Survey integrators need an electric six-rotor multicopter drone that carries cameras and scanners slowly over quarries, farmland and building sites. Each integrator fits the craft to one customer's site and instruments, so these must be moved along the craft for balance without drilling, and a craft damaged on site must fly again the same day.

The instruments come on mounts that clip to two parallel 10 mm round rails, 66 mm between centres. The customers' chargers take 44.4 V twelve-cell packs. The craft finds its place by satellite and its heading by compass, so neither may be masked or disturbed by the airframe. It flies outdoors in dry weather, with dust and dew, and lands on stubble and gravel.

The maker is a small airframe workshop. It has milling, turning, grinding, routing, sawing, sheet metal, welding, printing and small moulding presses. Its suppliers offer composites, castings, forgings, extrusions, injection moulding, coatings, circuit boards, motors and electronics.

| Need | Target or limit |
|---|---|
| Volume | 24 a year |
| Payload | 2 kg |
| Hover with payload | 24 min |
| Power in that hover | 1.5 kW |
| Supply | 44.4 V nominal |
| Mass with batteries, without payload | 11 kg |
| Full thrust | at least twice the loaded weight |
| Width across the turning rotors | at most 2.2 m, for fenced landing pads |
| Height on the ground | at most 0.5 m, for the van's shelf |
| Clearance under the body, also in a firm landing | at least 40 mm |
| Exchange of a damaged arm | 10 min on site, hand tools |
| Works cost without batteries | at most €8,000 |

---

## What the hover asks of each rotor

I estimate 12.6 kg with batteries, so 14.6 kg loaded, or 143 N. Each rotor carries 24 N in the hover. Twice the weight would need 48 N; I size for 61 N, which gives 366 N in all and loads the craft with 2.6 g. The structural cases are:

- 61 N up and 2 N m of torque at any rotor;
- 2.6 g on the payload, and 3 g on the packs when the craft flies without one;
- 1 g sideways, when the craft lies on its side;
- a landing that springs the skids fully.

## Rotor size against the landing pad

| Choice | Alternative | Why it loses |
|---|---|---|
| 24 inch (610 mm) propellers | 18 inch | Hover power rises with 1/diameter: 1.5 × 610/457 = 2.0 kW, and 18 min |
| | 28 inch | With the same 60 mm between tips it spans 2 × 771 + 711 = 2,253 mm |
| Arms that pull out | Folding arms | 0.1 mm play in a 20 mm wide hinge tilts a rotor 0.3°, and six hinges add mass |
| Packs upright under the hub | Packs lying flat | They cover 190 mm of the 318 mm rails; upright, they and their plate take 154 mm |
| Motor controllers on the arms | In the hub | They lose the rotors' air, and three phase leads run the length of each arm |

The rotor axes stand on a 670 mm radius, and so 670 mm apart. The swept circle is 1,950 mm. Upright packs cost height, but the craft stands 454 mm high.

## Direct drive

| Per rotor | Needed | Available |
|---|---|---|
| Hover, about 2,500 rpm | 0.8 N m | 1.2 N m continuous |
| Full thrust, 4,000 rpm | 2 N m | 2 N m peak |

The motor is a bought 105 rpm/V stator and magnet ring. Its torque constant is 60/(2π × 105) = 0.091 N m/A, so 22 A gives 2 N m. Speed at that current is 105 × (44.4 − 22 × 0.29) = 3,990 rpm. A gearbox would add nothing.

Two 10 × 22 × 6 bearings carry the shaft. A 60 N wave spring preloads them in the direction of thrust, so the lower one sees 121 N, about a tenth of its static rating. The propeller screw clamps cap, propeller and bell against a shaft collar, which keeps its preload out of the bearings. Two dowels drive the propeller.

## A thin arm in a shallow hub

The arm is an 18 × 1.5 mm tube. At the hub block's mouth, 61 N × 566 mm on a section modulus of 296 mm³ gives 117 MPa. 7075 yields near 500 MPa, which leaves room for knocks.

Carbon tube would save about 0.28 kg on six arms. It would need bonded metal ends for the notch and screw seats that set the rotor upright, so I keep aluminium for cost.

The price of a thin tube is twist. I estimate the arm's twisting resonance at 55 to 75 Hz, while the rotors turn at 42 to 67 Hz. A 25 mm tube would lift it clear, but adds 46 g an arm and leaves only 4 mm of the hub's 29 mm gap for the block around it. The overlap stays open: balanced rotors and notch filters ease it, but before release the tube must be stiffened, with block and hub gap to suit, and tap-tested.

Each tube enters a milled block 52 mm deep. It stops on the socket's floor with a notch astride a cross pin, so it returns to the same roll. A lock screw keeps it in and a pinch screw closes a jaw on it. Two 6 mm dowels carry each block's moment into the plates: 61 × 623.5 / 34.7 / 2 = 548 N each, or 28 MPa on the 3.3 mm of full diameter in the top plate.

## Letting the satellites in

A receiver on a mast would be one more thing to break in the van. I put it inside the hub, looking up through a 64 mm opening in the distribution board. The top plate must therefore pass radio, which rules out carbon. Fabric-based phenolic does so, insulates the board, and is lighter than glass-epoxy at equal thickness. The compass sits low on a leg, away from the power leads.

## Landing on stubble

The 10 × 1.5 mm skids are the springs. Each foot carries 36 N at 190 mm from its tee: 36 × 190³ / (3 × 71,000 × 373) = 3 mm of sag. At 8 mm, rubber buffers under the tees meet the ground. The lowest screw heads under the body then still stand 44 mm up.

A screw through each tee and skid keeps the skid's feet pointing down. The tee's grip alone holds an estimated 7 N m against turning, but only 1.5 N m if the bore prints 0.25 mm large, too close to the 1.4 N m needed. The screw takes all of that at 1,400 / 12 / (3 × 2) = 19 MPa on the PA12, which breaks above 40 MPa. It crosses the skid near mid-height, where a landing strains it least.

Each rail takes half the payload at 2.6 g, at worst on its end, 78 mm beyond its hanger: 26 × 78 / 58 = 35 MPa.

## Materials and processes at 24 a year

A mould for the trays, taken at €15,000, would cost €104 on each of a year's 144 trays. The cost aim therefore settles on printing.

| Pieces | Material | Process and what it asks |
|---|---|---|
| Hub plates, battery plate, cradle floor and web | Phenolic laminate, 2 to 6 mm | Routed; rounded inner corners |
| Arm blocks, rail hangers and clamps | 6061 | Milled |
| Leg brackets | 7075 | Milled |
| Sleeves, motor seats and bases, leg sockets | 6061 | Turned, then milled or drilled |
| Bells | 7075 | Turned, then drilled |
| Shafts | 303 stainless | Turned, bearing seats ground |
| Arms, legs, skids, rails | 7075 tube | Sawn; arms also notched, skids cross-drilled |
| Trays, lids, bands, tees, pods | PA12 | Printed; clearances of 0.25 to 0.3 mm, but a tight bore for the skid |
| Cradle sides | 5052 | Laser cut and bent |
| Skid ends | EPDM | Moulded, from one small tool |
| Distribution board | FR4, six layers | Bought to drawing |

Propellers, motor kits, controllers, packs, power modules, flight electronics, bearings and plugs are bought.

## Power and signal paths

Two 8 Ah packs in parallel hold 710 Wh. Six motors at 22 A draw 132 A, or 66 A through each 90 A battery plug. Each pack feeds the board through its own power module, and either module can supply the flight controller.

Supply and signal run beside each arm block and under the tube to one plug on the tray. The controller's fins stand 372 to 414 mm from the hub's axis, just inside the rotor disc, which begins at 365 mm. The slipstream narrows below the disc, so it may miss them: the controllers must move outboard unless a test shows them cool. Phase leads leave by a second plug and enter the sleeve through an insulating bush.

## Building it, and changing an arm

1. Build and balance the rotors, then the motors on their seats and sleeves.
2. Solder the board's leads on the bench.
3. Build the hub upside down: top plate, board, blocks, bottom plate, leg brackets.
4. Push in the arms, then fit flight controller, rails, cradle and legs.
5. Hang the trays, fit the motor units, and test without propellers.
6. Fit propellers by hand of rotation, then the packs.

An arm leaves complete with tray and motor after one plug and two screws. All six are alike except for the propeller's hand and the direction set in the motor controller.

## Check against the brief

| Target | Verdict |
|---|---|
| 24 a year | Not shown: one small mould and no other large tooling suit it, but the shop's hours must be worked out |
| 2 kg on 10 mm rails, 66 mm apart | Fit and load met: mounts slide on the 73 mm free at each end, and the rails see 35 MPa of some 500. A single 2 kg instrument 120 mm out still leaves the craft 16 mm off balance, which four rotors trim with 1 N each. That stays open: the packs must be made to shift, or the buyer asked to take the trim |
| 24 min | To be tested: 85% of 710 Wh at 1.5 kW gives 24 min, with no reserve, so the packs may shrink only after the metal parts have |
| 1.5 kW | To be tested; calculated at that figure, and at about 1.3 kW once the craft is down to 11 kg |
| 44.4 V | Met: 12 × 3.7 V in each pack |
| 11 kg | Missed: about 12.6 kg estimated. Before release, arm blocks, sleeves, motor seats and motor bases must lose about 1.1 of their 2.6 kg, at some cost in stiffness, and the packs the 0.5 kg that the lighter craft doesn't need for 24 min. Stiffer arm tubes may add 0.3 kg, which must be saved as well. A weight budget must then show 11 kg, or the buyer agree to more |
| Twice the weight | To be tested: 366/143 = 2.6 calculated |
| 2.2 m wide | Met: 1.95 m |
| 0.5 m high | Met: 454 mm |
| 40 mm clearance | To be tested: 52 mm unloaded and 44 mm as the buffers touch, but they then squash further; if by over 4 mm, the legs must grow. Landing trials on stubble and gravel must show that feet and buffers last |
| Arm in 10 min | To be tested: one plug, two screws, but on four arms a rail 32 mm below the hub leaves room only for the short end of a hex key. Same-day repair of legs, skids and rails still needs a spares kit and timed trials |
| €8,000 | Not costed; printed trays, aluminium tube and bought motor kits serve it, but a priced parts list with labour is needed |
| Satellite and compass | To be tested in flight, once the power leads' field at the compass is worked out |
| Dust and dew | To be tested: bearings are shielded and controllers potted, but the motors are vented, and a coating for windings and board joints has yet to be specified |

Besides mass, the main weak spot is the arm's twist: it overlaps the rotor speeds, and the model still has the thin tube. The model doesn't have the savings in mass yet: its arm blocks, sleeves, motor seats, motor bases and packs are still at their full weight.

design.py (build123d, millimetres) builds the pieces and their assembly, and ends with product, the parts list, where each made piece names the folder of its shop programs. Its other words: bodies: what moves as one, the first standing still; joins: how the copies of a body hold; joints: a tree, each at 0 in the pose drawn; cables: drawn only; order: each copy with the way it comes from, and how far; show: about six seconds of the product at work; carries: the load of its use; yearly: how many are made in a year; spec: the ratings, loads, sizes and flows of such a product; drives: what moves each axis; tools: tool points with their payload; balances: it walks, flies, swims or balances. Part 1 of 3:

FILE: design.py
"""Six-rotor survey drone: plate hub, six tube arms with cable trays, direct-drive rotors, skids and payload rails."""
import math

from build123d import *


# ---- Layout. Heights are measured from the plane of the arms, radii from the middle of the hub.
ARM_Z = 370  # arms above the floor
ARM_ANGLES = [30 + 60 * k for k in range(6)]
SIDE_ARMS, DIAGONAL_ARMS = (1, 4), (0, 2, 3, 5)
CW_ARMS, CCW_ARMS = (0, 2, 4), (1, 3, 5)
MOTOR_R = 670
LEAD_IN = 0.5
M3_CLEAR, M4_CLEAR, M6_CLEAR = 3.4, 4.5, 6.6
TAP_DRILL = {3: 2.5, 4: 3.3, 6: 5}
TAP_ROOM = 2  # drilled beyond a blind thread

# ---- Hub
GAP_TOP, GAP_BOTTOM, TOP_PLATE_T, BOTTOM_PLATE_T, BOARD_T = 13, -16, 5, 6, 1.6
HUB_GAP = GAP_TOP - GAP_BOTTOM
HUB_TOP, HUB_BOTTOM = GAP_TOP + BOARD_T + TOP_PLATE_T, GAP_BOTTOM - BOTTOM_PLATE_T
ARM_FACE, ARM_FACE_W, SIDE_FACE_W = 106.5, 60, 53
NOTCH_FACE, NOTCH_W = 100.5, 38
RIM, HUB_CORNER_R = 2.5, 2  # the board stands out by RIM round the top plate and its windows
WINDOW = [(56.5, 13), (78.5, 25.5), (87.5, 16.5), (84, 7)]  # half a window: radius, across
WINDOW_R = 3
OVAL_Y, OVAL_L, OVAL_W, OVAL_END = 60, 28, 12, 6.5
TIE_SLOT_Y, TIE_SLOT_L, TIE_SLOT_W = 27.5, 20, 5
SPARE_HOLES = [(72, 69.5), (72, -69.5), (-88.5, 0)]
NOTCH_X, MAIN_WAY_W, SIGNAL_WAY_R, SIGNAL_WAY_D, KEY_WAY_D = 38, 19, 47, 14, 6.5  # ways through the bottom plate
SKY_D = 64  # opening in the board over the satellite antenna
MAIN_EYE_XS, MAIN_EYE_D, ARM_EYE, ARM_EYE_D = (41.5, 51), 4, (50, 17.5), 2.4  # solder eyes of the leads
PLUS_SIDES = (1, 1, -1, 1, 1, -1)  # the side of each arm on which its plus and signal leads run
SOLDER_ROOM, SOLDER_DEPTH = 4, 1  # pockets in the top plate, this much wider than the eyes
SPACER_XS, SPACER_Y, SPACER_D = (22.5, 32.5), 89, 7

# ---- Arm roots: one block for each arm, fixed between the plates; the arms don't fold
CLAMP_BOLT_RS, CLAMP_BOLT_Y, CLAMP_PINCH = (39, 81), 12, (100, 12)
ROOT_R, HOLDER_R, HOLDER_SCREWS = 46.5, 99.5, (10.5, 19.5)
BLOCK_END, BLOCK_SIDE, BLOCK_CORNER, BLOCK_EDGE = 104, 13, 4.5, 1.5
CLAMP_LUG, CLAMP_SIDE, CLAMP_RAMP = 5, 16, 5  # the lugs reach this far from their bolts
HOLDER_BACK, HOLDER_SIDE, HOLDER_FOOT, HOLDER_PINCH = 40, 22.5, (78, 9), (94, 18.5)
FOOT_END, JAW_R, JAW_Z = 86, 90, -11  # the jaw hangs clear of the plate, and the leads pass under it
SLIT, CLAMP_PLAY, HEAD_BORE, HEAD_DEPTH, M3_DEPTH = 1, 0.1, 6, 3.5, 7
PIN_FIT, PIN_PLAY = 0.01, 0.02  # interference of a dowel in its seat, and play in the piece that it locates
SHEAR_D, SHEAR_L, SHEAR_Y, SHEAR_DEPTH, SHEAR_CLEAR = 6, 40, 8, 4.2, 6.4  # two dowels at ROOT_R into both plates
SHEAR_ROOM = 0.3  # between a dowel's end and the floor of its blind seat, for the board's thickness to vary
TUBE_ROOT, CLOCK_R, CLOCK_D, CLOCK_PLAY, NOTCH_L, LOCK_R = 52, 56, 4, 0.05, 7, 64  # stop, cross pin and lock screw of a tube

# ---- Arms
TUBE_D = 18
TUBE_WALL, BOND_GAP = 1.5, 0.1
PLUG_L, PLUG_BORE, PLUG_LIP, PLUG_LIP_D, PLUG_PLAY = 55, 11, 1, 17.5, 0.3
TRAY_R, BAND_PITCH = 308, 148
BAND_XS = (-BAND_PITCH, 0, BAND_PITCH)
SLEEVE_R, SLEEVE_D = 492, 32
SLEEVE_SCREWS = (15, 32, 49)
SLEEVE_SOCKET, SLEEVE_WEB, SLEEVE_WAY, SLEEVE_BORE = 60, 2, 14, 25
SPIGOT_D, SPIGOT_PLAY, LOCK_HOLE, SEAT_PIN_D, SEAT_PIN_L = 29, 0.05, 3.2, 3, 8
CONE_HOLE, CONE_L = 2, 1.5  # seats in the tube for the cone points of the sleeve's screws
EXIT_X, EXIT_D, EXIT_L = 74, 14, 6  # bushed way for the phase leads in the sleeve's underside
CLAMP_BORE = TUBE_D + CLAMP_PLAY  # drawn tube slides in until the slit is closed
TUBE_TIP = SLEEVE_R + SLEEVE_SOCKET - PLUG_LIP

# ---- Trays, measured from the middle band
BAND_L, BAND_D = 22, 30
BAND_FOOT, BAND_PLAY, BAND_SCREW_Y, BAND_NUT_Z = 12, 0.3, 11, 9.3
NUT_AF, NUT_H = 5.5, 2.4  # ISO 4032 M3
INSERT_D, INSERT_L, INSERT_HOLE = 4, 4, 5
TRAY_L, TRAY_NARROW, TRAY_WIDE, TRAY_TAPER = 362, 35, 52, (14, 53)
TRAY_DEEP, TRAY_WALL, TRAY_ROUND = 31, 1.6, 6
TRAY_RIM = -BAND_FOOT - TRAY_WALL
LID_EDGE, LIP_H, LIP_T, LIP_PLAY = 1.2, 2, 1.2, 0.3
POST_D, POST_BORE, POST_SEAT, DRAIN_D = 10.4, 6.4, -18, 3
STEP_X = -100  # inboard of this the tray ends at POST_SEAT, so that fingers reach the supply plug
XT60_W, XT60_PITCH, MR60_W, MR60_PITCH = 15.6, 7.2, 20.4, 6.4  # XT60 supply and MR60 phase plug pairs
PAIR_L, PAIR_H, PAIR_NOSE, PAIR_Z, PAIR_PLAY = 16, 8.2, 7, -24.3, 0.6
EAR_Y, EAR_D, EAR_T = 3.7, 6, 5  # the sockets' screws stand this far beside them
ESC_X, ESC_L, ESC_W, ESC_H = 85, 60, 34, 10
ESC_SCREWS = [(26, 12.5), (-26, -12.5)]
FIN_L, FIN_T, FIN_H, FIN_PITCH, FINS = 42, 1.2, 5, 4, 7
ESC_Z = -TRAY_DEEP + TRAY_WALL

# ---- Motor seats
MOTOR_D = 75
SEAT_D, SEAT_H, DECK_T, SEAT_CONE = 62, 38, 3.5, 6.5
SEAT_ROOM, SEAT_BOSS, SEAT_SHOULDER, SEAT_CORNER, SHOULDER_PLAY = 57, 17, 27, 5.5, 0.2
LOCK_X = -(SEAT_BOSS + SEAT_SHOULDER) / 2
SLEEVE_L = MOTOR_R - SEAT_SHOULDER - SLEEVE_R
SPIGOT_L = SEAT_SHOULDER - SEAT_BOSS
PILOT_D, PILOT_PLAY, MOTOR_PCD = 26, 0.05, 35  # motor face: four M4 on a 35 circle
VENT_D, VENT_R, VENT_ANGLES = 10, 22.5, (0, 90, 270)  # the first takes the phase leads
CAP_D, CAP_T, CAP_SLOTS, CAP_SLOT_L, CAP_SLOT_W, CAP_SLOT_PITCH = 60, 1.5, 5, 30, 3, 7

# ---- Motors
BEARING_BORE, BEARING_D, BEARING_W, BEARING_INNER = 10, 22, 6, 13.8  # 6900 ZZ
SEAT_FIT, JOURNAL_FIT = 0.008, 0.004  # interference: K7 on the lower outer ring, k5 in both inner rings
FLOAT_PLAY = 0.01  # H7: the upper outer ring slides on its wave spring
WAVE_D, WAVE_BORE, WAVE_H = 21.6, 17, 1.6  # as fitted; 2.8 high when free
INNER_SPACER_D, RELIEF_D, RELIEF_LAND = 13, 9.8, 1  # between the inner rings
BASE_Z = SEAT_H / 2
LOWER_BEARING_Z, UPPER_BEARING_Z = 17, 44
SHOULDER_Z, TOWER_TOP = LOWER_BEARING_Z + BEARING_W, UPPER_BEARING_Z + BEARING_W
BASE_RIM_T, BASE_T, BASE_BOSS_D, STATOR_STOP_D, TOWER_BORE = 2.5, 6, 58, 30, 19
STATOR_D, STATOR_BORE, STATOR_H, STATOR_Z, STATOR_YOKE = 62, 28, 12, 34, 37
TEETH, TOOTH_W, SHOE_T, SLOT_MOUTH = 24, 2.4, 1.2, 2
COIL_IN, COIL_OUT, COIL_W, COIL_END = 19.5, 29, 4.9, 3.5
MAGNETS, MAGNET_W, MAGNET_T, AIR_GAP, RING_H = 28, 6, 2.5, 0.5, 14
RING_Z = STATOR_Z + (STATOR_H - RING_H) / 2
BELL_TOP, BELL_EDGE = 60, 3
BELL_Z, BELL_BORE, BELL_ROOM, BELL_TOP_T = 22.5, 72, 70, 2.5
BELL_HUB_D, BELL_HUB_Z = 32, 52
BELL_VENTS, BELL_VENT_D, BELL_VENT_Z = 12, 6, 52.5  # in the skirt, above the magnets
COLLAR_D, BELL_FIT, SHAFT_END, SHAFT_TOP = 13.5, 0.04, 13.5, 75
SHIM_D, SHIM_T = 16, 0.5  # DIN 988
RETAINER_T, RETAINER_D, GROOVE_D, GROOVE_W = 1, 16, 8, 1.05  # DIN 6799 size 8
GROOVE_TOP = LOWER_BEARING_Z - SHIM_T
DOWEL_D, DOWEL_L, DOWEL_R, DOWEL_SEAT, DOWEL_HOLE, M6_DEPTH = 4, 16, 12, 3.98, 4.1, 13

# ---- Propellers, 24 x 8 inch
PROP_D, PROP_HUB_D, PROP_HUB_H = 610, 47, 18
BLADE_ROOT = 8
# At even steps from root to tip: leading and trailing edge from the centre line; their heights above the bell; thickness
BLADE = [(21, 4, 13, 5.5, 6), (23.5, 20.5, 14.5, 0.8, 5.6), (25, 27, 15, -2.7, 5), (25.3, 27.8, 13.8, -3.5, 4.5),
         (25.2, 26.2, 11.8, -3.1, 4), (24.8, 23.8, 9.6, -2.4, 3.6), (24.2, 20.8, 7.6, -1.7, 3.2), (23.4, 17.5, 6, -1.1, 2.9),
         (22.5, 14, 4.7, -0.7, 2.6), (21.5, 10.2, 3.7, -0.3, 2.2), (20.5, 6.2, 3, 0, 1.9), (19.5, 2.2, 2.5, 0.2, 1.5)]
CAMBER, TRAILING_T = 0.04, 0.4
PROP_CAP_T, RECESS_D, RECESS_H = 6, 20, 3.5
CAP_PILOT_L = 2

# ---- Landing gear
BRACKET_BAR_L, BRACKET_BAR_Y, BRACKET_W, BRACKET_END = 104, (84.5, 95.5), 34, 115
BRACKET_T, CHEEK_Y, CHEEK_H, FORK_Y, FORK_W, SPINE_H = 4, 86.5, 33, 89, 12, 14
BRACKET_Y = (CLAMP_BOLT_RS[0] - CLAMP_LUG, BRACKET_END)
LEG_Y, LEG_Z, LEG_SPLAY, LEG_BOLT_PITCH, LEG_HEAD_D, LEG_HEAD_H = 104, HUB_BOTTOM - 12, 13.5, 16, 7.5, 4  # upper cross bolt
LEG_D, LEG_WALL = 16, 1
SOCKET_D, TONGUE_TOP, TONGUE_L, TONGUE_PLAY, SOCKET_L, SOCKET_DEPTH, LEG_HOLE = 20, 5, 25, 0.1, 40, 35, 4.2
SKID_D, SKID_L = 10, 440
SKID_WALL, RAIL_WALL = 1.5, 1
END_D, END_L, BEAD_D, BEAD_W, BEAD_AT = 14, 23, 19, 7, 11
END_FLOOR, FOOT_H, FOOT_L, FOOT_W, FOOT_ROUND, FOOT_HOLE, FOOT_HOLE_AT = 3, 24, 18, 13, 3, 6, 16  # foot under each skid end
BUFFER_D, BUFFER_TIP, BUFFER_H, BUFFER_X, BUFFER_SEAT, SOLE_H = 12, 10.1, 8, 10, 8, 9.5  # under the tee, from the skid's axis
LEG_REACH = (ARM_Z + LEG_Z - FOOT_H) / math.cos(math.radians(LEG_SPLAY))
TEE_L, TEE_D = 38, 15
TEE_H, TEE_BARREL, TEE_WEB, TEE_FLOOR, TEE_PLAY = 38, 22, 12, 8, 0.25
TEE_SCREW_X, TEE_SCREW_ZS, TEE_WEB_W = 13, (9, 20, 31), 35
TEE_SLIT, TEE_GRIP = 2, 0.05  # the skid's bore is a little tight, and springs open to take it
TEE_BOLTS = 2 * len(TEE_SCREW_ZS)
SKID_SCREW_Y, SKID_SCREW_SPOT = 7, 9  # flat seats on the tee for the screw through tee and skid
LEG_TOP = TONGUE_L + SOCKET_L - SOCKET_DEPTH
LEG_L = round(LEG_REACH - TEE_FLOOR - LEG_TOP, 1)
POD_AT, POD_L, POD_D, POD_FACE, POD_W = 215, 30, 21, 11, 18  # down the leg from its upper bolt
TIE_AT, TIE_W, TIE_T, TIE_HEAD = 85, 2.5, 1, 4

# ---- Rails and battery cradle
RAIL_D, RAIL_L, RAIL_Y = 10, 318, 33
RAIL_Z = -59
HANGER_X, HANGER_SCREW_Y = 80.5, 7.5
HANGER_T, HANGER_W, HANGER_FOOT, HANGER_NECK, HANGER_EYE, HANGER_CORNER = 6, 22, 11, 9, 14, 3.5
GROMMET_D, GROMMET_LIP, GROMMET_GRIP = 16, 2, 0.5
RAIL_CLAMP_T, RAIL_CLAMP_W, RAIL_CLAMP_UP, RAIL_CLAMP_DOWN, RAIL_SCREW_Y = 12, 24, 8, 10, 8.5
RAIL_BORE = RAIL_D + CLAMP_PLAY
RAIL_CLAMP_X = HANGER_X - HANGER_T / 2 - GROMMET_LIP - RAIL_CLAMP_T / 2
DECK_Z = RAIL_Z - RAIL_CLAMP_DOWN
DECK_BAR, DECK_GAP_X, DECK_GAP_W = (63.5, 73.5), 59.5, 32
DECK_L, DECK_W, DECK_NOTCH_W, BATTERY_PLATE_T, PLATE_T = 154, 92, 30, 4, 2
PACK_X, PACK_Y, PACK_H, PACK_TOP, PACK_ROUND = 52, 75, 190, -124, 4
PACK_LEAD_X = 28  # the leads leave a pack flat, and so give when its plug is pulled
LINER_W, LINER_T, LINER_L, LINER_SQUEEZE = 10, 4, 100, 0.5  # takes packs 74 to 76 wide
CRADLE_Y = PACK_Y / 2 + LINER_T - LINER_SQUEEZE
CRADLE_W, CRADLE_T, CRADLE_BEND, CRADLE_REACH, CRADLE_SCREW = 48, 1.5, 1.5, 55, (16, 50)
CRADLE_TOP, CRADLE_BOTTOM = DECK_Z - BATTERY_PLATE_T, PACK_TOP - PACK_H
CRADLE_H = CRADLE_TOP - CRADLE_BOTTOM
CRADLE_SLOTS, CRADLE_SLOT_L, CRADLE_SLOT_W, CRADLE_SLOT_PITCH = 3, 50, 26, 76
FLOOR_SLOT_L, FLOOR_SLOT_W = 50, 24
STRAP_W, STRAP_T, STRAP_LAP, STRAP_STAGGER = 20, 1.5, 40, 21
STOP_X, STOP_D, STOP_Z = 18.5, 8, PACK_TOP + 5  # an insulating rod over each pack
PACK_IN = PLATE_T / 2 + STRAP_T
TAB_L, TAB_PLAY, TAB_RELIEF, WEB_SLOT_L, WEB_SLOT_W, WEB_SLOT_PITCH = 12, 0.3, 2, 90, 50, 112
CRADLE_MIDDLE = CRADLE_TOP - CRADLE_H / 2
STRAP_ZS = [CRADLE_MIDDLE - k * CRADLE_SLOT_PITCH for k in (0, 1)]
XT90_X, XT90_W, XT90_T, XT90_PITCH, XT90_SCREW_Y = 51, 21, 11, 11, 15  # XT90 socket of a power module
MODULE, XT90_DOWN, XT90_GRIP, XT90_NOSE = (14, 38, 24), 14, 11, 8  # from the battery plate's top

# ---- Flight electronics
CARRIER, CUBE, CARRIER_SCREW = (73, 44, 13), (38, 32, 14), (25, 12)
GNSS_D, GNSS_H, GNSS_GAP = 50, 14.4, 3  # air between the antenna's case and the top plate
STAND_H = HUB_TOP - TOP_PLATE_T - GNSS_GAP - GNSS_H - GAP_BOTTOM
STAND_D, STAND_FLANGE_D, STAND_FLANGE_T, STAND_T, STAND_BOSS_D, STAND_HOLE = 48, 65, 3, 2, 9, 7
STAND_SCREWS = [(s * 8, TIE_SLOT_Y) for s in (1, -1)]
COMPASS, RECEIVER, ARMING, ARMING_X = (18, 26, 7), (16, 30, 7), (16, 24, 8), 92
WHIP_D, WHIP_L, WHIP_SPLAY, BUTTON_D = 2, 45, 12, 9
SIGNAL_PLUG, SIGNAL_SUNK, PORT_PLUG, PORT_SUNK = (7.7, 2.6, 14), 6, (8.8, 4.2, 6), 3  # 2.54 servo plug; JST GH
OUTPUT_XS, PORT_XS, PORT_Z = (23, -19, -25), (12, 0, -12), -8  # along each side of the carrier
CONTACT_GRIP = 0.04  # by which sprung contacts press on a plug
BUSH_WALL, BUSH_LIP, BUSH_EDGE = 0.8, 0.8, 0.3  # insulating bushes where leads pass through metal
MAIN_WIRE, ARM_WIRE, PHASE_WIRE, SIGNAL_WIRE = 5.5, 3.2, 2.6, 2  # 10, 14 and 16 AWG silicone; signal leads

LOW, HIGH = (Align.CENTER, Align.CENTER, Align.MIN), (Align.CENTER, Align.CENTER, Align.MAX)
ALONG_X, ALONG_Y, OVER = Rot(0, 90, 0), Rot(-90, 0, 0), Rot(180, 0, 0)


def turned(point, angle):
    """A point of the plan, turned about the hub's axis."""
    c, s = math.cos(math.radians(angle)), math.sin(math.radians(angle))
    return (point[0] * c - point[1] * s, point[0] * s + point[1] * c)


def four(*points):
    """Each point with its mirror images about both axes."""
    return [(sx * x, sy * y) for x, y in points for sx, sy in ((1, 1), (-1, 1), (-1, -1), (1, -1))]


def on_arms(arms, *points):
    """Points given along and across an arm, for each of these arms."""
    return [turned(p, ARM_ANGLES[k]) for k in arms for p in points]


CLAMP_BOLTS = four(*[(CLAMP_BOLT_Y, r) for r in CLAMP_BOLT_RS])
SPACER_BOLTS = four(*[(x, SPACER_Y) for x in SPACER_XS])
TOP_SCREWS = four(*on_arms([0], (ROOT_R, 0), *[(HOLDER_R, -y) for y in HOLDER_SCREWS]))
HOLDER_TOPS = [(ROOT_R, 0), *[(HOLDER_R, s * y) for y in HOLDER_SCREWS for s in (1, -1)]]
HOLDER_FEET = [(ROOT_R, 0), HOLDER_FOOT, (HOLDER_FOOT[0], -HOLDER_FOOT[1])]
BOTTOM_SCREWS, LOCK_SCREWS = on_arms(DIAGONAL_ARMS, *HOLDER_FEET), on_arms(range(6), (LOCK_R, 0))
SHEAR_SEATS = [(ROOT_R, SHEAR_Y), (ROOT_R, -SHEAR_Y)]
SHEAR_PINS = on_arms(range(6), *SHEAR_SEATS)
ARM_EYES = on_arms(range(6), ARM_EYE, (ARM_EYE[0], -ARM_EYE[1]))
MAIN_EYES = [(s * x, 0) for s in (1, -1) for x in MAIN_EYE_XS]
HANGER_SCREWS = four(*[(HANGER_X, RAIL_Y + s * HANGER_SCREW_Y) for s in (1, -1)])
HUB_HOLES = CLAMP_BOLTS + SPACER_BOLTS + TOP_SCREWS + four(CLAMP_PINCH[::-1]) + HANGER_SCREWS[:4] + SPARE_HOLES
CARRIER_SCREWS = four(CARRIER_SCREW)
MOTOR_SCREWS = [turned((MOTOR_PCD / 2, 0), 45 + 90 * k) for k in range(4)]
VENTS = [turned((VENT_R, 0), a) for a in VENT_ANGLES]
POSTS = [(x, s * BAND_SCREW_Y) for x in BAND_XS for s in (1, -1)]
LEG_BOLTS = [(LEG_Y + k * LEG_BOLT_PITCH * math.sin(math.radians(LEG_SPLAY)), LEG_Z - k * LEG_BOLT_PITCH * math.cos(math.radians(LEG_SPLAY))) for k in (0, 1)]
RAIL_SCREWS = four(*[(RAIL_CLAMP_X, RAIL_Y + s * RAIL_SCREW_Y) for s in (1, -1)])
XT90_SCREWS = four((XT90_X, XT90_SCREW_Y))
CRADLE_SCREWS = four(CRADLE_SCREW)
STOP_HOLES = four((STOP_X, STOP_Z - CRADLE_MIDDLE))  # a cradle side fits either way up


def blind_thread(d, depth):
    """What drill and tap take out of a blind hole that runs down from z = 0."""
    with BuildPart() as hole:
        Cylinder(d / 2, depth, align=HIGH)
        Cylinder(TAP_DRILL[d] / 2, depth + TAP_ROOM, align=HIGH)
    return hole.part


def revolved(half_section):
    """A round body about z from its half section: (radius, z), or (radius, z, chamfer) at a broken corner."""
    with BuildPart() as body:
        with BuildSketch(Plane.XZ) as section:
            with BuildLine():
                Polyline([p[:2] for p in half_section], close=True)
            make_face()
            for r, z, size in (p for p in half_section if len(p) == 3):
                chamfer(section.vertices().sort_by_distance((r, z, 0))[0], size)
        revolve(axis=Axis.Z)
    return body.part


# ---------------------------------------------------------------- Hub
def hub_sketch(inset):
    """The notched twelve-sided plate with its six windows, drawn in by inset from the board's edge."""
    step = (NOTCH_FACE - SIDE_FACE_W / 2 * math.cos(math.radians(60))) / math.sin(math.radians(60))
    quarter = [(NOTCH_FACE, NOTCH_W / 2), turned((ARM_FACE, -ARM_FACE_W / 2), 30), turned((ARM_FACE, ARM_FACE_W / 2), 30),
               turned((NOTCH_FACE, -NOTCH_W / 2), 60), (SIDE_FACE_W / 2, step), (SIDE_FACE_W / 2, ARM_FACE)]
    half = quarter + [(-x, y) for x, y in reversed(quarter)]
    with BuildSketch() as window:
        Polygon([(u, -v) for u, v in WINDOW] + WINDOW[::-1], align=None)
        if inset < RIM:
            offset(amount=inset - RIM, kind=Kind.INTERSECTION)
        fillet(window.vertices(), WINDOW_R)
    with BuildSketch() as plate:
        Polygon(half + [(-x, -y) for x, y in half], align=None)
        if inset:
            offset(amount=-inset, kind=Kind.INTERSECTION)
        fillet(plate.vertices(), HUB_CORNER_R)
        with PolarLocations(0, 6):
            add(window.sketch, mode=Mode.SUBTRACT)
    return plate.sketch


def slots_sketch():
    """The two oval slots over the side clamps, and the two slots for cable ties."""
    with BuildSketch() as oval:
        with BuildLine():
            for s in (1, -1):
                ThreePointArc((s * OVAL_END / 2, -OVAL_L / 2), (s * OVAL_W / 2, 0), (s * OVAL_END / 2, OVAL_L / 2))
                Line((-OVAL_END / 2, s * OVAL_L / 2), (OVAL_END / 2, s * OVAL_L / 2))
        make_face()
        fillet(oval.vertices(), HUB_CORNER_R)
    with BuildSketch() as slots:
        with GridLocations(0, 2 * OVAL_Y, 1, 2):
            add(oval.sketch)
        with GridLocations(0, 2 * TIE_SLOT_Y, 1, 2):
            SlotOverall(TIE_SLOT_L, TIE_SLOT_W)
    return slots.sketch


def make_top_plate():
    """Underside up: blind seats for the dowels, and room for the solder joints of the board."""
    with BuildPart() as plate:
        extrude(hub_sketch(RIM), TOP_PLATE_T)
        extrude(slots_sketch(), TOP_PLATE_T, dir=(0, 0, 1), mode=Mode.SUBTRACT)
        with Locations(HUB_HOLES):
            Hole(M3_CLEAR / 2)
        with Locations((0, 0, TOP_PLATE_T)):
            with Locations(SHEAR_PINS):
                Hole((SHEAR_D + PIN_PLAY) / 2, SHEAR_DEPTH)
            for eyes, d in ((MAIN_EYES, MAIN_EYE_D), (ARM_EYES, ARM_EYE_D)):
                with Locations(eyes):
                    Hole((d + SOLDER_ROOM) / 2, SOLDER_DEPTH)
    return plate.part


def make_distribution_board():
    """The dowels pass it with clearance, so that the arms' pull stays in the plates."""
    with BuildPart() as board:
        extrude(hub_sketch(0), BOARD_T)
        Hole(SKY_D / 2)
        extrude(slots_sketch(), BOARD_T, dir=(0, 0, 1), mode=Mode.SUBTRACT)
        for points, d in ((HUB_HOLES, M3_CLEAR), (SHEAR_PINS, SHEAR_CLEAR), (MAIN_EYES, MAIN_EYE_D), (ARM_EYES, ARM_EYE_D)):
            with Locations(points):
                Hole(d / 2)
    return board.part


def make_bottom_plate():
    """The front and rear windows run on inward, so that the power modules pass through on their leads."""
    with BuildPart() as plate:
        extrude(hub_sketch(0), BOTTOM_PLATE_T)
        with BuildSketch():
            with PolarLocations(NOTCH_X, 2):
                RectangleRounded(WINDOW[1][0] - NOTCH_X, MAIN_WAY_W, WINDOW_R, align=(Align.MIN, Align.CENTER))
        extrude(amount=BOTTOM_PLATE_T, mode=Mode.SUBTRACT)
        with Locations(four(turned((SIGNAL_WAY_R, 0), 60))):
            Hole(SIGNAL_WAY_D / 2)
        with Locations(on_arms(DIAGONAL_ARMS, HOLDER_PINCH)):
            Hole(KEY_WAY_D / 2)
        with Locations(SHEAR_PINS):
            Hole((SHEAR_D + PIN_PLAY) / 2)
        with Locations(CLAMP_BOLTS + SPACER_BOLTS + BOTTOM_SCREWS + LOCK_SCREWS + HANGER_SCREWS + CARRIER_SCREWS + STAND_SCREWS + SPARE_HOLES):
            Hole(M3_CLEAR / 2)
    return plate.part


def make_antenna_stand():
    """Lifts the satellite receiver up to the board's opening; its inserts take the flight controller's screws."""
    r, flange = STAND_D / 2, STAND_FLANGE_D / 2
    with BuildPart() as stand:
        add(revolved([(r - STAND_T, 0), (flange, 0), (flange, STAND_FLANGE_T), (r, STAND_FLANGE_T), (r, STAND_H), (0, STAND_H),
                      (0, STAND_H - STAND_T), (r - STAND_T, STAND_H - STAND_T)]))
        with Locations(CARRIER_SCREWS):
            Cylinder(STAND_BOSS_D / 2, STAND_HOLE + STAND_T, align=LOW)
            Cylinder(INSERT_D / 2, STAND_HOLE, align=LOW, mode=Mode.SUBTRACT)
        with Locations(STAND_SCREWS):
            Hole(M3_CLEAR / 2)
    return stand.part


def make_spacer():
    with BuildPart() as spacer:
        Cylinder(SPACER_D / 2, HUB_GAP, align=LOW)
        chamfer(spacer.edges().filter_by(GeomType.CIRCLE), LEAD_IN)
        Hole(M3_CLEAR / 2)
    return spacer.part


def block_plan(side):
    """Plan of an arm's block from the corners of one side: radius, across."""
    with BuildSketch() as plan:
        Polygon([(r, -y) for r, y in side] + side[::-1], align=None)
        fillet([v for v in plan.vertices() if abs(v.Y) < BLOCK_SIDE + 0.1 and v.X > side[0][0] + 0.1], BLOCK_CORNER)
        ends = plan.vertices().group_by(Axis.X)
        fillet(ends[0] + ends[-1], BLOCK_EDGE)
    return plan.sketch


def clamp_sketch():
    inner, outer = CLAMP_BOLT_RS[0] + CLAMP_LUG, CLAMP_BOLT_RS[1] - CLAMP_LUG
    return block_plan([(inner - 2 * CLAMP_LUG, CLAMP_SIDE), (inner, CLAMP_SIDE), (inner + CLAMP_RAMP, BLOCK_SIDE),
                       (outer - CLAMP_RAMP, BLOCK_SIDE), (outer, CLAMP_SIDE), (BLOCK_END, CLAMP_SIDE)])


def holder_sketch():
    return block_plan([(HOLDER_BACK, BLOCK_SIDE), (JAW_R, BLOCK_SIDE), (JAW_R, HOLDER_SIDE), (BLOCK_END, HOLDER_SIDE)])


def arm_block(plan, pinch):
    """Along x from the hub's axis. The tube stops on the socket's floor, astride a cross pin that sets its rotor upright.

    The lower half of the mouth is cut free as a jaw, so that its pinch screw closes it without bending the plates.
    """
    from_x, wide = (Align.MIN, Align.CENTER, Align.MAX), 4 * HOLDER_SIDE
    with BuildPart() as body:
        extrude(Plane.XY.offset(GAP_BOTTOM) * plan, HUB_GAP, dir=(0, 0, 1))
        with Locations((FOOT_END, 0, JAW_Z)):
            Box(BLOCK_END, wide, HUB_GAP, align=from_x, mode=Mode.SUBTRACT)
        with Locations(Plane.YZ.offset(BLOCK_END)):
            CounterSinkHole(CLAMP_BORE / 2, CLAMP_BORE / 2 + LEAD_IN, BLOCK_END - TUBE_ROOT, 90)
        with Locations((FOOT_END, 0, SLIT / 2)):
            Box(JAW_R - FOOT_END, wide, HUB_GAP, align=from_x, mode=Mode.SUBTRACT)
            Box(BLOCK_END, wide, SLIT, align=(Align.MIN, Align.MIN, Align.MAX), mode=Mode.SUBTRACT)
        with Locations(pinch):
            CounterBoreHole(M3_CLEAR / 2, HEAD_BORE / 2, HEAD_DEPTH, abs(pinch.position.Z))
            Hole(3 / 2)
        with Locations(SHEAR_SEATS):
            Hole((SHEAR_D - PIN_FIT) / 2)
        with Locations(Plane.XZ), Locations((CLOCK_R, 0)):
            Hole((CLOCK_D - PIN_FIT) / 2)
        with Locations((LOCK_R, 0)):
            Cylinder(3 / 2, HUB_GAP, align=HIGH, mode=Mode.SUBTRACT)
    return body.part


CLAMP_PINCH_AT, HOLDER_PINCH_AT = Pos(*CLAMP_PINCH, GAP_TOP), Pos(*HOLDER_PINCH, JAW_Z) * OVER
CLAMP_HOLES = [(r, s * CLAMP_BOLT_Y) for r in CLAMP_BOLT_RS for s in (1, -1)]


def make_side_clamp():
    """Block of a side arm, on four through bolts; a key reaches its pinch screw through the top plate."""
    with BuildPart() as clamp:
        add(arm_block(clamp_sketch(), CLAMP_PINCH_AT))
        with Locations(CLAMP_HOLES):
            Hole(M3_CLEAR / 2)
    return clamp.part


def make_arm_holder():
    """Block of a diagonal arm, tapped for either hand; its pinch screw goes in through the bottom plate, outside the leads."""
    with BuildPart() as holder:
        add(arm_block(holder_sketch(), HOLDER_PINCH_AT))
        with Locations(*[Pos(x, y, GAP_TOP) for x, y in HOLDER_TOPS], *[Pos(x, y, GAP_BOTTOM) * OVER for x, y in HOLDER_FEET]):
            add(blind_thread(3, M3_DEPTH), mode=Mode.SUBTRACT)
    return holder.part


# ---------------------------------------------------------------- Arms
def make_arm_tube():
    """Along x, from the middle band. The notch at the root and the cone seats at the tip fix the rotor's tilt; between hub and sleeve the wall is whole."""
    root = TUBE_ROOT - TRAY_R
    with BuildPart() as tube:
        with BuildSketch(Plane.YZ.offset(root)):
            Circle(TUBE_D / 2)
            Circle(TUBE_D / 2 - TUBE_WALL, mode=Mode.SUBTRACT)
        extrude(amount=TUBE_TIP - TUBE_ROOT)
        with Locations((root, 0)):
            Box(2 * NOTCH_L, 2 * TUBE_D, CLOCK_D + CLOCK_PLAY, mode=Mode.SUBTRACT)
        with Locations((LOCK_R - TRAY_R, 0)):
            Cylinder(LOCK_HOLE / 2, TUBE_D, align=HIGH, mode=Mode.SUBTRACT)
        with Locations([(SLEEVE_R - TRAY_R + x, 0, TUBE_D / 2) for x in SLEEVE_SCREWS]):
            CounterSinkHole(CONE_HOLE / 2, 4 / 2, TUBE_D / 2, 90)
    return tube.part


PLUG_D = TUBE_D - 2 * TUBE_WALL - PLUG_PLAY


def make_tube_plug():
    """Backs the tube's wall under the sleeve's screws; its lip covers the cut end."""
    with BuildPart() as plug:
        add(revolved([(PLUG_BORE / 2, -PLUG_LIP, LEAD_IN), (PLUG_LIP_D / 2, -PLUG_LIP), (PLUG_LIP_D / 2, 0), (PLUG_D / 2, 0),
                      (PLUG_D / 2, PLUG_L, LEAD_IN), (PLUG_BORE / 2, PLUG_L, LEAD_IN)]))
    return plug.part


def cable_bush(d, length):
    """Bonded in a hole of diameter d; its lip stands on z = 0."""
    bore, shank, lip = d / 2 - BUSH_WALL, (d - BOND_GAP) / 2, d / 2 + BUSH_LIP
    return revolved([(bore, -length), (shank, -length, BUSH_EDGE), (shank, 0), (lip, 0), (lip, BUSH_LIP), (bore, BUSH_LIP, BUSH_EDGE)])


def make_sleeve_bush():
    return cable_bush(EXIT_D, EXIT_L)


def make_motor_bush():
    return cable_bush(VENT_D, BASE_T + DECK_T)


def make_band():
    """The set screw's nut goes in from the bore, and bears on the band's crown."""
    with BuildPart() as band:
        with BuildSketch(Plane.YZ):
            Circle(BAND_D / 2)
            split(bisect_by=Plane.XZ, keep=Keep.BOTTOM)
            Rectangle(BAND_D, BAND_FOOT, align=(Align.CENTER, Align.MAX))
            Circle((TUBE_D + BAND_PLAY) / 2, mode=Mode.SUBTRACT)
        extrude(amount=BAND_L / 2, both=True)
        chamfer(band.edges().filter_by(GeomType.CIRCLE), LEAD_IN)
        with BuildSketch():
            RegularPolygon((NUT_AF + BAND_PLAY) / 2, 6, major_radius=False)
        extrude(amount=BAND_NUT_Z + NUT_H, mode=Mode.SUBTRACT)
        Cylinder(M3_CLEAR / 2, BAND_D, align=LOW, mode=Mode.SUBTRACT)
        with Locations([(0, s * BAND_SCREW_Y, -BAND_FOOT) for s in (1, -1)]):
            Cylinder(INSERT_D / 2, INSERT_HOLE, align=LOW, mode=Mode.SUBTRACT)
    return band.part


TRAY_ROWS = [(-TRAY_L / 2, TRAY_NARROW), (TRAY_TAPER[0], TRAY_NARROW), (TRAY_TAPER[1], TRAY_WIDE), (TRAY_L / 2, TRAY_WIDE)]
# Outer face of the wall round each socket, with x pointing out of the tray
SUPPLY_WALL, PHASE_WALL = Pos(STEP_X, 0, PAIR_Z) * Rot(0, 0, 180), Pos(TRAY_L / 2, 0, PAIR_Z)
TRAY_SOCKETS = ((SUPPLY_WALL, XT60_W), (PHASE_WALL, MR60_W))


def ears(width):
    """A panel socket's two screws, with their heads on the wall."""
    return [Pos(0, s * (width / 2 + EAR_Y)) * ALONG_X for s in (1, -1)]


def tray_body(wall):
    """The tray's outside, or with a wall the room in it."""
    with BuildPart() as body:
        for x, width in TRAY_ROWS:
            with BuildSketch(Plane.YZ.offset(max(min(x, TRAY_L / 2 - wall), wall - TRAY_L / 2))) as section:
                with Locations((0, TRAY_RIM)):
                    Rectangle(width - 2 * wall, TRAY_DEEP + TRAY_RIM - wall, align=(Align.CENTER, Align.MAX))
                fillet(section.vertices().group_by(Axis.Y)[0], TRAY_ROUND - wall)
        loft(ruled=True)
        with Locations((STEP_X + wall, 0, POST_SEAT + wall)):
            Box(TRAY_L, TRAY_WIDE, TRAY_DEEP, align=(Align.MAX, Align.CENTER, Align.MAX), mode=Mode.SUBTRACT)
    return body.part


def make_tray():
    """Houses the motor controller and its leads; both plugs go in from outside, with the tray shut."""
    with BuildPart() as posts:
        with Locations([(x, y, TRAY_RIM) for x, y in POSTS]):
            Cylinder(POST_D / 2, TRAY_DEEP, align=HIGH)
        add(tray_body(TRAY_WALL / 2), mode=Mode.INTERSECT)
    with BuildPart() as tray:
        add(tray_body(0))
        add(tray_body(TRAY_WALL), mode=Mode.SUBTRACT)
        add(posts.part)
        for wall, width in TRAY_SOCKETS:
            with Locations(wall):
                Box(2 * TRAY_WALL, width + PAIR_PLAY, PAIR_H + PAIR_PLAY, mode=Mode.SUBTRACT)
                with Locations(ears(width)):
                    Hole(M3_CLEAR / 2, TRAY_WALL)
        with Locations([(x, y, POST_SEAT) for x, y in POSTS]):
            Cylinder(POST_BORE / 2, TRAY_DEEP, align=HIGH, mode=Mode.SUBTRACT)
            Hole(M3_CLEAR / 2)
        with Locations((ESC_X, 0, ESC_Z)):  # the controller's fins stand in the slipstream
            Box(FIN_L + 2, FINS * FIN_PITCH - 1, TRAY_WALL, align=HIGH, mode=Mode.SUBTRACT)
            with Locations(ESC_SCREWS):
                Hole(M3_CLEAR / 2)
        with GridLocations(TRAY_L - 4 * DRAIN_D, 0, 2, 1):
            Hole(DRAIN_D / 2)
    return tray.part


def tray_plan(inset):
    with BuildSketch() as plan:
        side = [(x, -width / 2) for x, width in TRAY_ROWS]
        Polygon(side + [(x, -y) for x, y in reversed(side)], align=None)
        if inset:
            offset(amount=-inset, kind=Kind.INTERSECTION)
    return plan.sketch


def make_tray_lid():
    with BuildPart() as lid:
        extrude(Plane.XY.offset(TRAY_RIM) * tray_plan(0), TRAY_WALL)
        fillet(lid.edges().group_by(Axis.Z)[-1], LID_EDGE)
        with BuildSketch(Plane.XY.offset(TRAY_RIM)):  # locating lip
            add(tray_plan(TRAY_WALL + LIP_PLAY))
            add(tray_plan(TRAY_WALL + LIP_PLAY + LIP_T), mode=Mode.SUBTRACT)
            with Locations(POSTS):
                Rectangle(POST_D + 2, POST_D + 2, mode=Mode.SUBTRACT)
        extrude(amount=-LIP_H)
        with Locations(POSTS):
            Hole(M3_CLEAR / 2)
    return lid.part


def make_sleeve():
    """Along x from its inner end. The spigot slides into the seat, where it is pinned upright and bonded."""
    end, web = SLEEVE_L + SPIGOT_L, SLEEVE_SOCKET + SLEEVE_WEB
    socket, spigot = (TUBE_D + BOND_GAP) / 2, (SPIGOT_D - SPIGOT_PLAY) / 2
    with BuildPart() as sleeve:
        add(revolved([(socket, 0, LEAD_IN), (SLEEVE_D / 2, 0, 2 * LEAD_IN), (SLEEVE_D / 2, SLEEVE_L), (spigot, SLEEVE_L),
                      (spigot, end, LEAD_IN), (SLEEVE_BORE / 2, end, LEAD_IN), (SLEEVE_BORE / 2, web), (SLEEVE_WAY / 2, web),
                      (SLEEVE_WAY / 2, SLEEVE_SOCKET), (socket, SLEEVE_SOCKET)]), rotation=(0, 90, 0))
        with Locations([(x, 0) for x in SLEEVE_SCREWS]):
            Cylinder(4 / 2, SLEEVE_D, align=LOW, mode=Mode.SUBTRACT)
        with Locations((MOTOR_R + LOCK_X - SLEEVE_R, 0)):
            Cylinder(LOCK_HOLE / 2, SLEEVE_D, align=HIGH, mode=Mode.SUBTRACT)
            Cylinder((SEAT_PIN_D + PIN_PLAY) / 2, SLEEVE_D, align=LOW, mode=Mode.SUBTRACT)
        with Locations((EXIT_X, 0)):
            Cylinder(EXIT_D / 2, SLEEVE_D, align=HIGH, mode=Mode.SUBTRACT)
    return sleeve.part


def seat_room(inset=0):
    """The hollow of the seat: round, but for the boss that takes the sleeve."""
    with BuildSketch() as room:
        Circle(SEAT_ROOM / 2 - inset)
        with Locations((inset - SEAT_BOSS, 0)):
            Rectangle(SEAT_ROOM, SEAT_ROOM, align=(Align.MAX, Align.CENTER), mode=Mode.SUBTRACT)
        fillet([v for v in room.vertices() if v.X < 0], SEAT_CORNER - inset)
    return room.sketch


def make_motor_seat():
    top, deck = SEAT_H / 2, SEAT_H / 2 - DECK_T
    with BuildPart() as seat:
        add(revolved([(0, -top), (SEAT_D / 2, -top, 2 * LEAD_IN), (SEAT_D / 2, deck - SEAT_CONE), (MOTOR_D / 2, deck),
                      (MOTOR_D / 2, top, LEAD_IN), (PILOT_D / 2, top, LEAD_IN), (PILOT_D / 2, deck), (0, deck)]))
        extrude(Plane.XY.offset(-top) * seat_room(), SEAT_H - DECK_T, mode=Mode.SUBTRACT)
        with Locations(Plane.YZ.offset(-SEAT_SHOULDER)):
            Cylinder((SLEEVE_D + SHOULDER_PLAY) / 2, MOTOR_D, align=HIGH, mode=Mode.SUBTRACT)
            Cylinder(SPIGOT_D / 2, SPIGOT_L + 1, align=LOW, mode=Mode.SUBTRACT)
            Cone(SPIGOT_D / 2 + LEAD_IN, SPIGOT_D / 2, LEAD_IN, align=LOW, mode=Mode.SUBTRACT)
        with Locations(MOTOR_SCREWS):
            Hole(M4_CLEAR / 2)
        with Locations(VENTS):
            Hole(VENT_D / 2)
        with Locations((LOCK_X, 0)):
            Cylinder(3 / 2, top, align=HIGH, mode=Mode.SUBTRACT)
            Cylinder((SEAT_PIN_D - PIN_FIT) / 2, top, align=LOW, mode=Mode.SUBTRACT)
    return seat.part


def make_seat_cap():
    """Closes the seat from below and lets the cooling air in."""
    with BuildPart() as cap:
        Cylinder(CAP_D / 2, CAP_T, align=HIGH)
        chamfer(cap.edges().sort_by(Axis.Z)[0], LEAD_IN)
        with BuildSketch():
            add(seat_room(LIP_PLAY))
            add(seat_room(LIP_PLAY + LIP_T), mode=Mode.SUBTRACT)
        extrude(amount=2 * LIP_H)
        with BuildSketch():
            with Locations((CAP_SLOT_W, 0)), GridLocations(CAP_SLOT_PITCH, 0, CAP_SLOTS, 1):
                SlotOverall(CAP_SLOT_L, CAP_SLOT_W, rotation=90)
        extrude(amount=-CAP_T, mode=Mode.SUBTRACT)
        with Locations((LOCK_X, 0)):
            Hole(M3_CLEAR / 2)
    return cap.part


# ---------------------------------------------------------------- Motors; heights from the plane of the arms
def make_motor_base():
    pilot, tower = (PILOT_D - PILOT_PLAY) / 2, (STATOR_BORE - PILOT_PLAY) / 2
    seat, slide = (BEARING_D - SEAT_FIT) / 2, (BEARING_D + FLOAT_PLAY) / 2
    rim, boss, spring = BASE_Z + BASE_RIM_T, BASE_Z + BASE_T, UPPER_BEARING_Z - WAVE_H
    with BuildPart() as base:
        add(revolved([(seat, LOWER_BEARING_Z, LEAD_IN), (pilot, LOWER_BEARING_Z, LEAD_IN), (pilot, BASE_Z), (MOTOR_D / 2, BASE_Z, LEAD_IN),
                      (MOTOR_D / 2, rim, LEAD_IN), (BASE_BOSS_D / 2, rim), (BASE_BOSS_D / 2, boss), (STATOR_STOP_D / 2, boss),
                      (STATOR_STOP_D / 2, STATOR_Z), (tower, STATOR_Z), (tower, TOWER_TOP, LEAD_IN), (slide, TOWER_TOP, LEAD_IN),
                      (slide, spring), (TOWER_BORE / 2, spring), (TOWER_BORE / 2, SHOULDER_Z), (seat, SHOULDER_Z)]))
        with Locations(MOTOR_SCREWS):
            Hole(4 / 2)
        with Locations(VENTS):
            Hole(VENT_D / 2)
    return base.part


def make_bell():
    """Its vents throw out the air that has come up through the winding. It is balanced with its shaft and magnets."""
    ceiling, stop, bore = BELL_TOP - BELL_TOP_T, RING_Z + RING_H, BEARING_BORE / 2
    with BuildPart() as bell:
        add(revolved([(bore, BELL_HUB_Z, LEAD_IN), (BELL_HUB_D / 2, BELL_HUB_Z), (BELL_HUB_D / 2, ceiling), (BELL_ROOM / 2, ceiling),
                      (BELL_ROOM / 2, stop), (BELL_BORE / 2, stop), (BELL_BORE / 2, BELL_Z, LEAD_IN), (MOTOR_D / 2, BELL_Z),
                      (MOTOR_D / 2, BELL_TOP), (bore, BELL_TOP)]))
        fillet(bell.edges().group_by(Axis.Z)[-1].filter_by(GeomType.CIRCLE).sort_by(SortBy.RADIUS)[-1], BELL_EDGE)
        with GridLocations(0, 2 * DOWEL_R, 1, 2):
            Hole(DOWEL_SEAT / 2)
        with Locations((0, 0, BELL_VENT_Z)), PolarLocations(MOTOR_D / 2, BELL_VENTS, 180 / BELL_VENTS):
            Cylinder(BELL_VENT_D / 2, 2 * BELL_VENT_D, rotation=(0, 90, 0), mode=Mode.SUBTRACT)
    return bell.part


def make_shaft():
    """The propeller screw clamps cap, propeller and bell against the collar, so its preload stays out of the bearings.

    Thrust goes from the cap into the shaft, and from the clip in its groove into the lower bearing; the wave spring lifts the collar
    through the upper one, and so preloads both the same way.
    """
    r, seat, pilot = (BEARING_BORE + JOURNAL_FIT) / 2, (BEARING_BORE + BELL_FIT) / 2, (BEARING_BORE - PILOT_PLAY) / 2
    groove, low, high = GROOVE_TOP - GROOVE_W, SHOULDER_Z + RELIEF_LAND, UPPER_BEARING_Z - RELIEF_LAND
    with BuildPart() as shaft:
        add(revolved([(0, SHAFT_END), (r, SHAFT_END, LEAD_IN), (r, groove), (GROOVE_D / 2, groove), (GROOVE_D / 2, GROOVE_TOP), (r, GROOVE_TOP),
                      (r, low), (RELIEF_D / 2, low), (RELIEF_D / 2, high), (r, high),
                      (r, TOWER_TOP), (COLLAR_D / 2, TOWER_TOP), (COLLAR_D / 2, BELL_HUB_Z), (seat, BELL_HUB_Z), (seat, BELL_TOP - LEAD_IN),
                      (pilot, BELL_TOP), (pilot, SHAFT_TOP, LEAD_IN), (0, SHAFT_TOP)]))
        with Locations((0, 0, SHAFT_TOP)):
            add(blind_thread(6, M6_DEPTH), mode=Mode.SUBTRACT)
    return shaft.part


def make_bearing_spacer():
    """Between the inner rings: the stop for pressing the lower one on."""
    bore, length = (BEARING_BORE + CLAMP_PLAY) / 2, UPPER_BEARING_Z - SHOULDER_Z
    return revolved([(bore, 0, BUSH_EDGE), (INNER_SPACER_D / 2, 0), (INNER_SPACER_D / 2, length), (bore, length, BUSH_EDGE)])


def make_stator():
    with BuildPart() as core:
        with BuildSketch():
            Circle(STATOR_D / 2)
            Circle(STATOR_D / 2 - SHOE_T, mode=Mode.SUBTRACT)
            with PolarLocations(STATOR_D / 2, TEETH, 180 / TEETH):
                Rectangle(4 * SHOE_T, SLOT_MOUTH, mode=Mode.SUBTRACT)
            with PolarLocations(0, TEETH):
                Rectangle((STATOR_D - SHOE_T) / 2, TOOTH_W, align=(Align.MIN, Align.CENTER))
            Circle(STATOR_YOKE / 2)
            Circle(STATOR_BORE / 2, mode=Mode.SUBTRACT)
        extrude(amount=STATOR_H)
    return core.part


def make_winding():
    """A coil on each tooth, and the ring of their connections underneath."""
    with BuildPart() as coil:
        with BuildSketch(Plane.YZ.offset(COIL_IN)):
            with Locations((0, STATOR_H / 2)):
                RectangleRounded(COIL_W, STATOR_H + 2 * COIL_END, COIL_W / 3)
                Rectangle(TOOTH_W, STATOR_H, mode=Mode.SUBTRACT)
        extrude(amount=COIL_OUT - COIL_IN)
    with BuildPart() as winding:
        with Locations((0, 0, -COIL_END)):
            Cylinder(COIL_OUT - 2, 1)
            Cylinder(COIL_IN - 1, 1, mode=Mode.SUBTRACT)
        with PolarLocations(0, TEETH):
            add(coil.part)
    return winding.part


def make_magnet_ring():
    face = STATOR_D / 2 + AIR_GAP
    with BuildPart() as ring:
        with BuildSketch():
            Circle((BELL_BORE - BOND_GAP) / 2)
            Circle(face + MAGNET_T, mode=Mode.SUBTRACT)
            with PolarLocations(face, MAGNETS):
                Rectangle(MAGNET_T + 0.2, MAGNET_W, align=(Align.MIN, Align.CENTER))
        extrude(amount=RING_H)
    return ring.part

def aerofoil(lead, trail, lead_z, trail_z, thick):
    """Upper and lower side of a cambered section, from the trailing edge round the nose and back."""
    nose, chord = Vector(lead, lead_z), Vector(-trail - lead, trail_z - lead_z)
    up = Vector(chord.Y, -chord.X).normalized()

    def point(t, side):
        half = thick * 1.3 * math.sqrt(t) * (1 - t) + TRAILING_T / 2 * t
        return nose + chord * t + up * (4 * CAMBER * chord.length * t * (1 - t) + side * half)

    stations = [(k / 6) ** 2 for k in range(1, 7)]
    return [point(t, 1) for t in reversed(stations)] + [nose] + [point(t, -1) for t in stations]


def make_ccw_propeller():
    """The straight edge leads."""
    with BuildPart() as blade:
        for k, section in enumerate(BLADE):
            points = aerofoil(*section)
            with BuildSketch(Plane.YZ.offset(BLADE_ROOT + k * (PROP_D / 2 - BLADE_ROOT) / (len(BLADE) - 1))):
                with BuildLine():
                    add(Edge.make_spline(points, parameters=list(range(len(points)))))
                    Line(points[-1], points[0])
                make_face()
        loft()
    with BuildPart() as propeller:
        Cylinder(PROP_HUB_D / 2, PROP_HUB_H, align=LOW)
        with PolarLocations(0, 2, 90):
            add(blade.part)
        Hole(BEARING_BORE / 2)
        with GridLocations(0, 2 * DOWEL_R, 1, 2):
            Hole(DOWEL_HOLE / 2)
    return propeller.part


def make_cw_propeller():
    with BuildPart() as propeller:
        add(make_ccw_propeller())
        mirror(about=Plane.YZ, mode=Mode.REPLACE)
    return propeller.part


def make_propeller_cap():
    pilot, floor = (BEARING_BORE - BOND_GAP) / 2, PROP_CAP_T - RECESS_H
    with BuildPart() as cap:
        add(revolved([(M6_CLEAR / 2, -CAP_PILOT_L), (pilot, -CAP_PILOT_L, LEAD_IN), (pilot, 0), (PROP_HUB_D / 2, 0),
                      (PROP_HUB_D / 2, PROP_CAP_T, LEAD_IN), (RECESS_D / 2, PROP_CAP_T, LEAD_IN), (RECESS_D / 2, floor), (M6_CLEAR / 2, floor)]))
    return cap.part


# ---------------------------------------------------------------- Landing gear
def bracket_sketch():
    with BuildSketch() as plan:
        for width, (y0, y1) in ((BRACKET_BAR_L, BRACKET_BAR_Y), (BRACKET_W, BRACKET_Y)):
            with Locations((0, (y0 + y1) / 2 - LEG_Y)):
                Rectangle(width, y1 - y0)
        inner = [v for v in plan.vertices() if abs(v.X) < BRACKET_W and BRACKET_Y[0] + 1 < v.Y + LEG_Y < BRACKET_Y[1] - 1]
        fillet(inner, BLOCK_CORNER)
    return plan.sketch


def spine_sketch():
    """The cheeks' block, and the rib that runs from it to the inner bolts."""
    with BuildSketch() as plan:
        for width, y0 in ((BRACKET_W, CHEEK_Y), (FORK_W, BRACKET_Y[0])):
            with Locations((0, y0 - LEG_Y)):
                Rectangle(width, BRACKET_END - y0, align=(Align.CENTER, Align.MIN))
        fillet([v for v in plan.vertices() if abs(v.X) < FORK_W and abs(v.Y + LEG_Y - CHEEK_Y) < 0.1], BLOCK_CORNER)
    return plan.sketch


def fork_sketch():
    with BuildSketch() as plan:
        with Locations((0, FORK_Y - LEG_Y + CHEEK_H / 2 + FORK_W / 2)):
            SlotOverall(CHEEK_H + FORK_W, FORK_W, rotation=90)
    return plan.sketch


BRACKET_BOLTS = [(x, y - LEG_Y) for x, y in CLAMP_BOLTS + SPACER_BOLTS if y > 0]


def make_leg_bracket():
    """Origin on the face that meets the bottom plate, over the upper cross bolt. The rib hands the leg's moment to all four bolts of the side clamp."""
    with BuildPart() as bracket:
        extrude(bracket_sketch(), BRACKET_T, dir=(0, 0, -1))
        extrude(spine_sketch(), SPINE_H, dir=(0, 0, -1))
        with Locations((0, CHEEK_Y - LEG_Y)):
            Box(BRACKET_W, BRACKET_END - CHEEK_Y, CHEEK_H, align=(Align.CENTER, Align.MIN, Align.MAX))
        extrude(Plane.XY.offset(-BRACKET_T) * fork_sketch(), CHEEK_H, dir=(0, 0, -1), mode=Mode.SUBTRACT)
        with Locations(BRACKET_BOLTS):
            Hole(M3_CLEAR / 2)
        with Locations((0, LOCK_R - LEG_Y)):
            Hole(KEY_WAY_D / 2)
        with Locations(Plane.YZ.offset(BRACKET_W / 2)), Locations([(y - LEG_Y, z - HUB_BOTTOM) for y, z in LEG_BOLTS]):
            CounterBoreHole(LEG_HOLE / 2, LEG_HEAD_D / 2, LEG_HEAD_H, BRACKET_W / 2)
            Hole(4 / 2, BRACKET_W)
    return bracket.part


def make_leg_socket():
    """Origin on the upper cross bolt; the leg hangs along -z."""
    mouth, bore = -TONGUE_L - SOCKET_L, (LEG_D + BOND_GAP) / 2
    with BuildPart() as socket:
        add(revolved([(0, TONGUE_TOP), (0, -LEG_TOP), (bore, -LEG_TOP), (bore, mouth, LEAD_IN), (SOCKET_D / 2, mouth, LEAD_IN), (SOCKET_D / 2, TONGUE_TOP, 2 * LEAD_IN)]))
        with Locations((0, 0, -TONGUE_L)), GridLocations(FORK_W - TONGUE_PLAY + SOCKET_D, 0, 2, 1):
            Box(SOCKET_D, SOCKET_D, SOCKET_L, align=LOW, mode=Mode.SUBTRACT)
        with Locations(Plane.YZ), Locations((0, 0), (0, -LEG_BOLT_PITCH)):
            Hole(LEG_HOLE / 2)
    return socket.part


def plain_tube(d, wall, length):
    with BuildPart() as tube:
        Cylinder(d / 2, length)
        Hole(d / 2 - wall)
    return tube.part


def make_leg():
    return plain_tube(LEG_D, LEG_WALL, LEG_L)


def make_skid():
    """Cross-drilled in the middle for the screw that keeps it from turning."""
    with BuildPart() as skid:
        add(plain_tube(SKID_D, SKID_WALL, SKID_L - 2 * END_FLOOR))
        Cylinder(M3_CLEAR / 2, 2 * SKID_D, rotation=(90, 0, 0), mode=Mode.SUBTRACT)
    return skid.part


def make_rail():
    return plain_tube(RAIL_D, RAIL_WALL, RAIL_L)


LEVEL = Rot(-LEG_SPLAY, 0, 0)  # undoes a leg's splay
BUFFER_SEATS = [LEVEL * Pos(s * BUFFER_X, 0, -BUFFER_SEAT) for s in (1, -1)]


def make_skid_tee():
    """Slit from the top down to the skid's bore: the lowest pair of bolts closes it on the skid (along x), the others on the leg (along z).

    Its level sole seats two buffers. One more screw crosses the skid and keeps it from turning.
    """
    with BuildPart() as tee:
        Cylinder(TEE_D / 2, TEE_L, rotation=(0, 90, 0))
        with BuildSketch(Plane.XZ) as web:
            Rectangle(TEE_WEB_W, TEE_H, align=(Align.CENTER, Align.MIN))
            fillet(web.vertices().group_by(Axis.Y)[-1], TEE_WEB / 3)
        extrude(amount=TEE_WEB / 2, both=True)
        with Locations((0, 0, TEE_FLOOR)):
            Cylinder(TEE_BARREL / 2, TEE_H - TEE_FLOOR, align=LOW)
            Cone(TEE_WEB / 2, TEE_BARREL / 2, TEE_FLOOR - 2, align=HIGH)
        with Locations(LEVEL):
            Box(TEE_WEB_W, TEE_D - LEAD_IN, SOLE_H, align=HIGH)
        with Locations(BUFFER_SEATS):
            Cylinder((BUFFER_D + TEE_PLAY) / 2, BUFFER_H, align=HIGH, mode=Mode.SUBTRACT)
        with Locations((0, 0, TEE_H)):
            CounterSinkHole((LEG_D + TEE_PLAY) / 2, (LEG_D + TEE_PLAY) / 2 + LEAD_IN, TEE_H - TEE_FLOOR, 90)
        with Locations(*[Rot(0, a, 0) * Pos(0, 0, TEE_L / 2) for a in (90, -90)]):
            CounterSinkHole((SKID_D - TEE_GRIP) / 2, SKID_D / 2 + LEAD_IN, counter_sink_angle=90)
        with Locations(Plane.XZ), Locations([(0, 0)] + [(s * TEE_SCREW_X, z) for z in TEE_SCREW_ZS for s in (1, -1)]):
            Hole(M3_CLEAR / 2)
        with Locations(*[Rot(a, 0, 0) * Pos(0, 0, SKID_SCREW_Y) for a in (90, -90)]):
            Cylinder(SKID_SCREW_SPOT / 2, TEE_D, align=LOW, mode=Mode.SUBTRACT)
        Box(TEE_L, TEE_SLIT, TEE_H, align=LOW, mode=Mode.SUBTRACT)
    return tee.part


def make_skid_end():
    """Origin on the end of the skid, which lies along +z. The foot, toward -x, gives the skid room to spring before the buffers meet the ground."""
    mouth, bead, bore = END_L - END_FLOOR, BEAD_AT - END_FLOOR, (SKID_D + BOND_GAP) / 2
    with BuildPart() as end:
        with BuildSketch(Plane.XZ) as section:
            with BuildLine():
                Polyline((END_D / 2, bead - BEAD_W / 2), (END_D / 2, -END_FLOOR), (0, -END_FLOOR), (0, mouth), (END_D / 2, mouth), (END_D / 2, bead + BEAD_W / 2))
                ThreePointArc((END_D / 2, bead + BEAD_W / 2), (BEAD_D / 2, bead), (END_D / 2, bead - BEAD_W / 2))
            make_face()
            fillet(section.vertices().group_by(Axis.Y)[0].sort_by(Axis.X)[-1], 2 * LEAD_IN)
        revolve(axis=Axis.Z)
        with BuildSketch(Plane.XY.offset(bead)):
            RectangleRounded(FOOT_H, FOOT_W, FOOT_ROUND, align=(Align.MAX, Align.CENTER))
            with Locations((-FOOT_HOLE_AT, 0)):
                Circle(FOOT_HOLE / 2, mode=Mode.SUBTRACT)
        extrude(amount=FOOT_L / 2, both=True)
        with Locations((0, 0, mouth)):
            CounterSinkHole(bore, bore + LEAD_IN, mouth, 90)
    return end.part
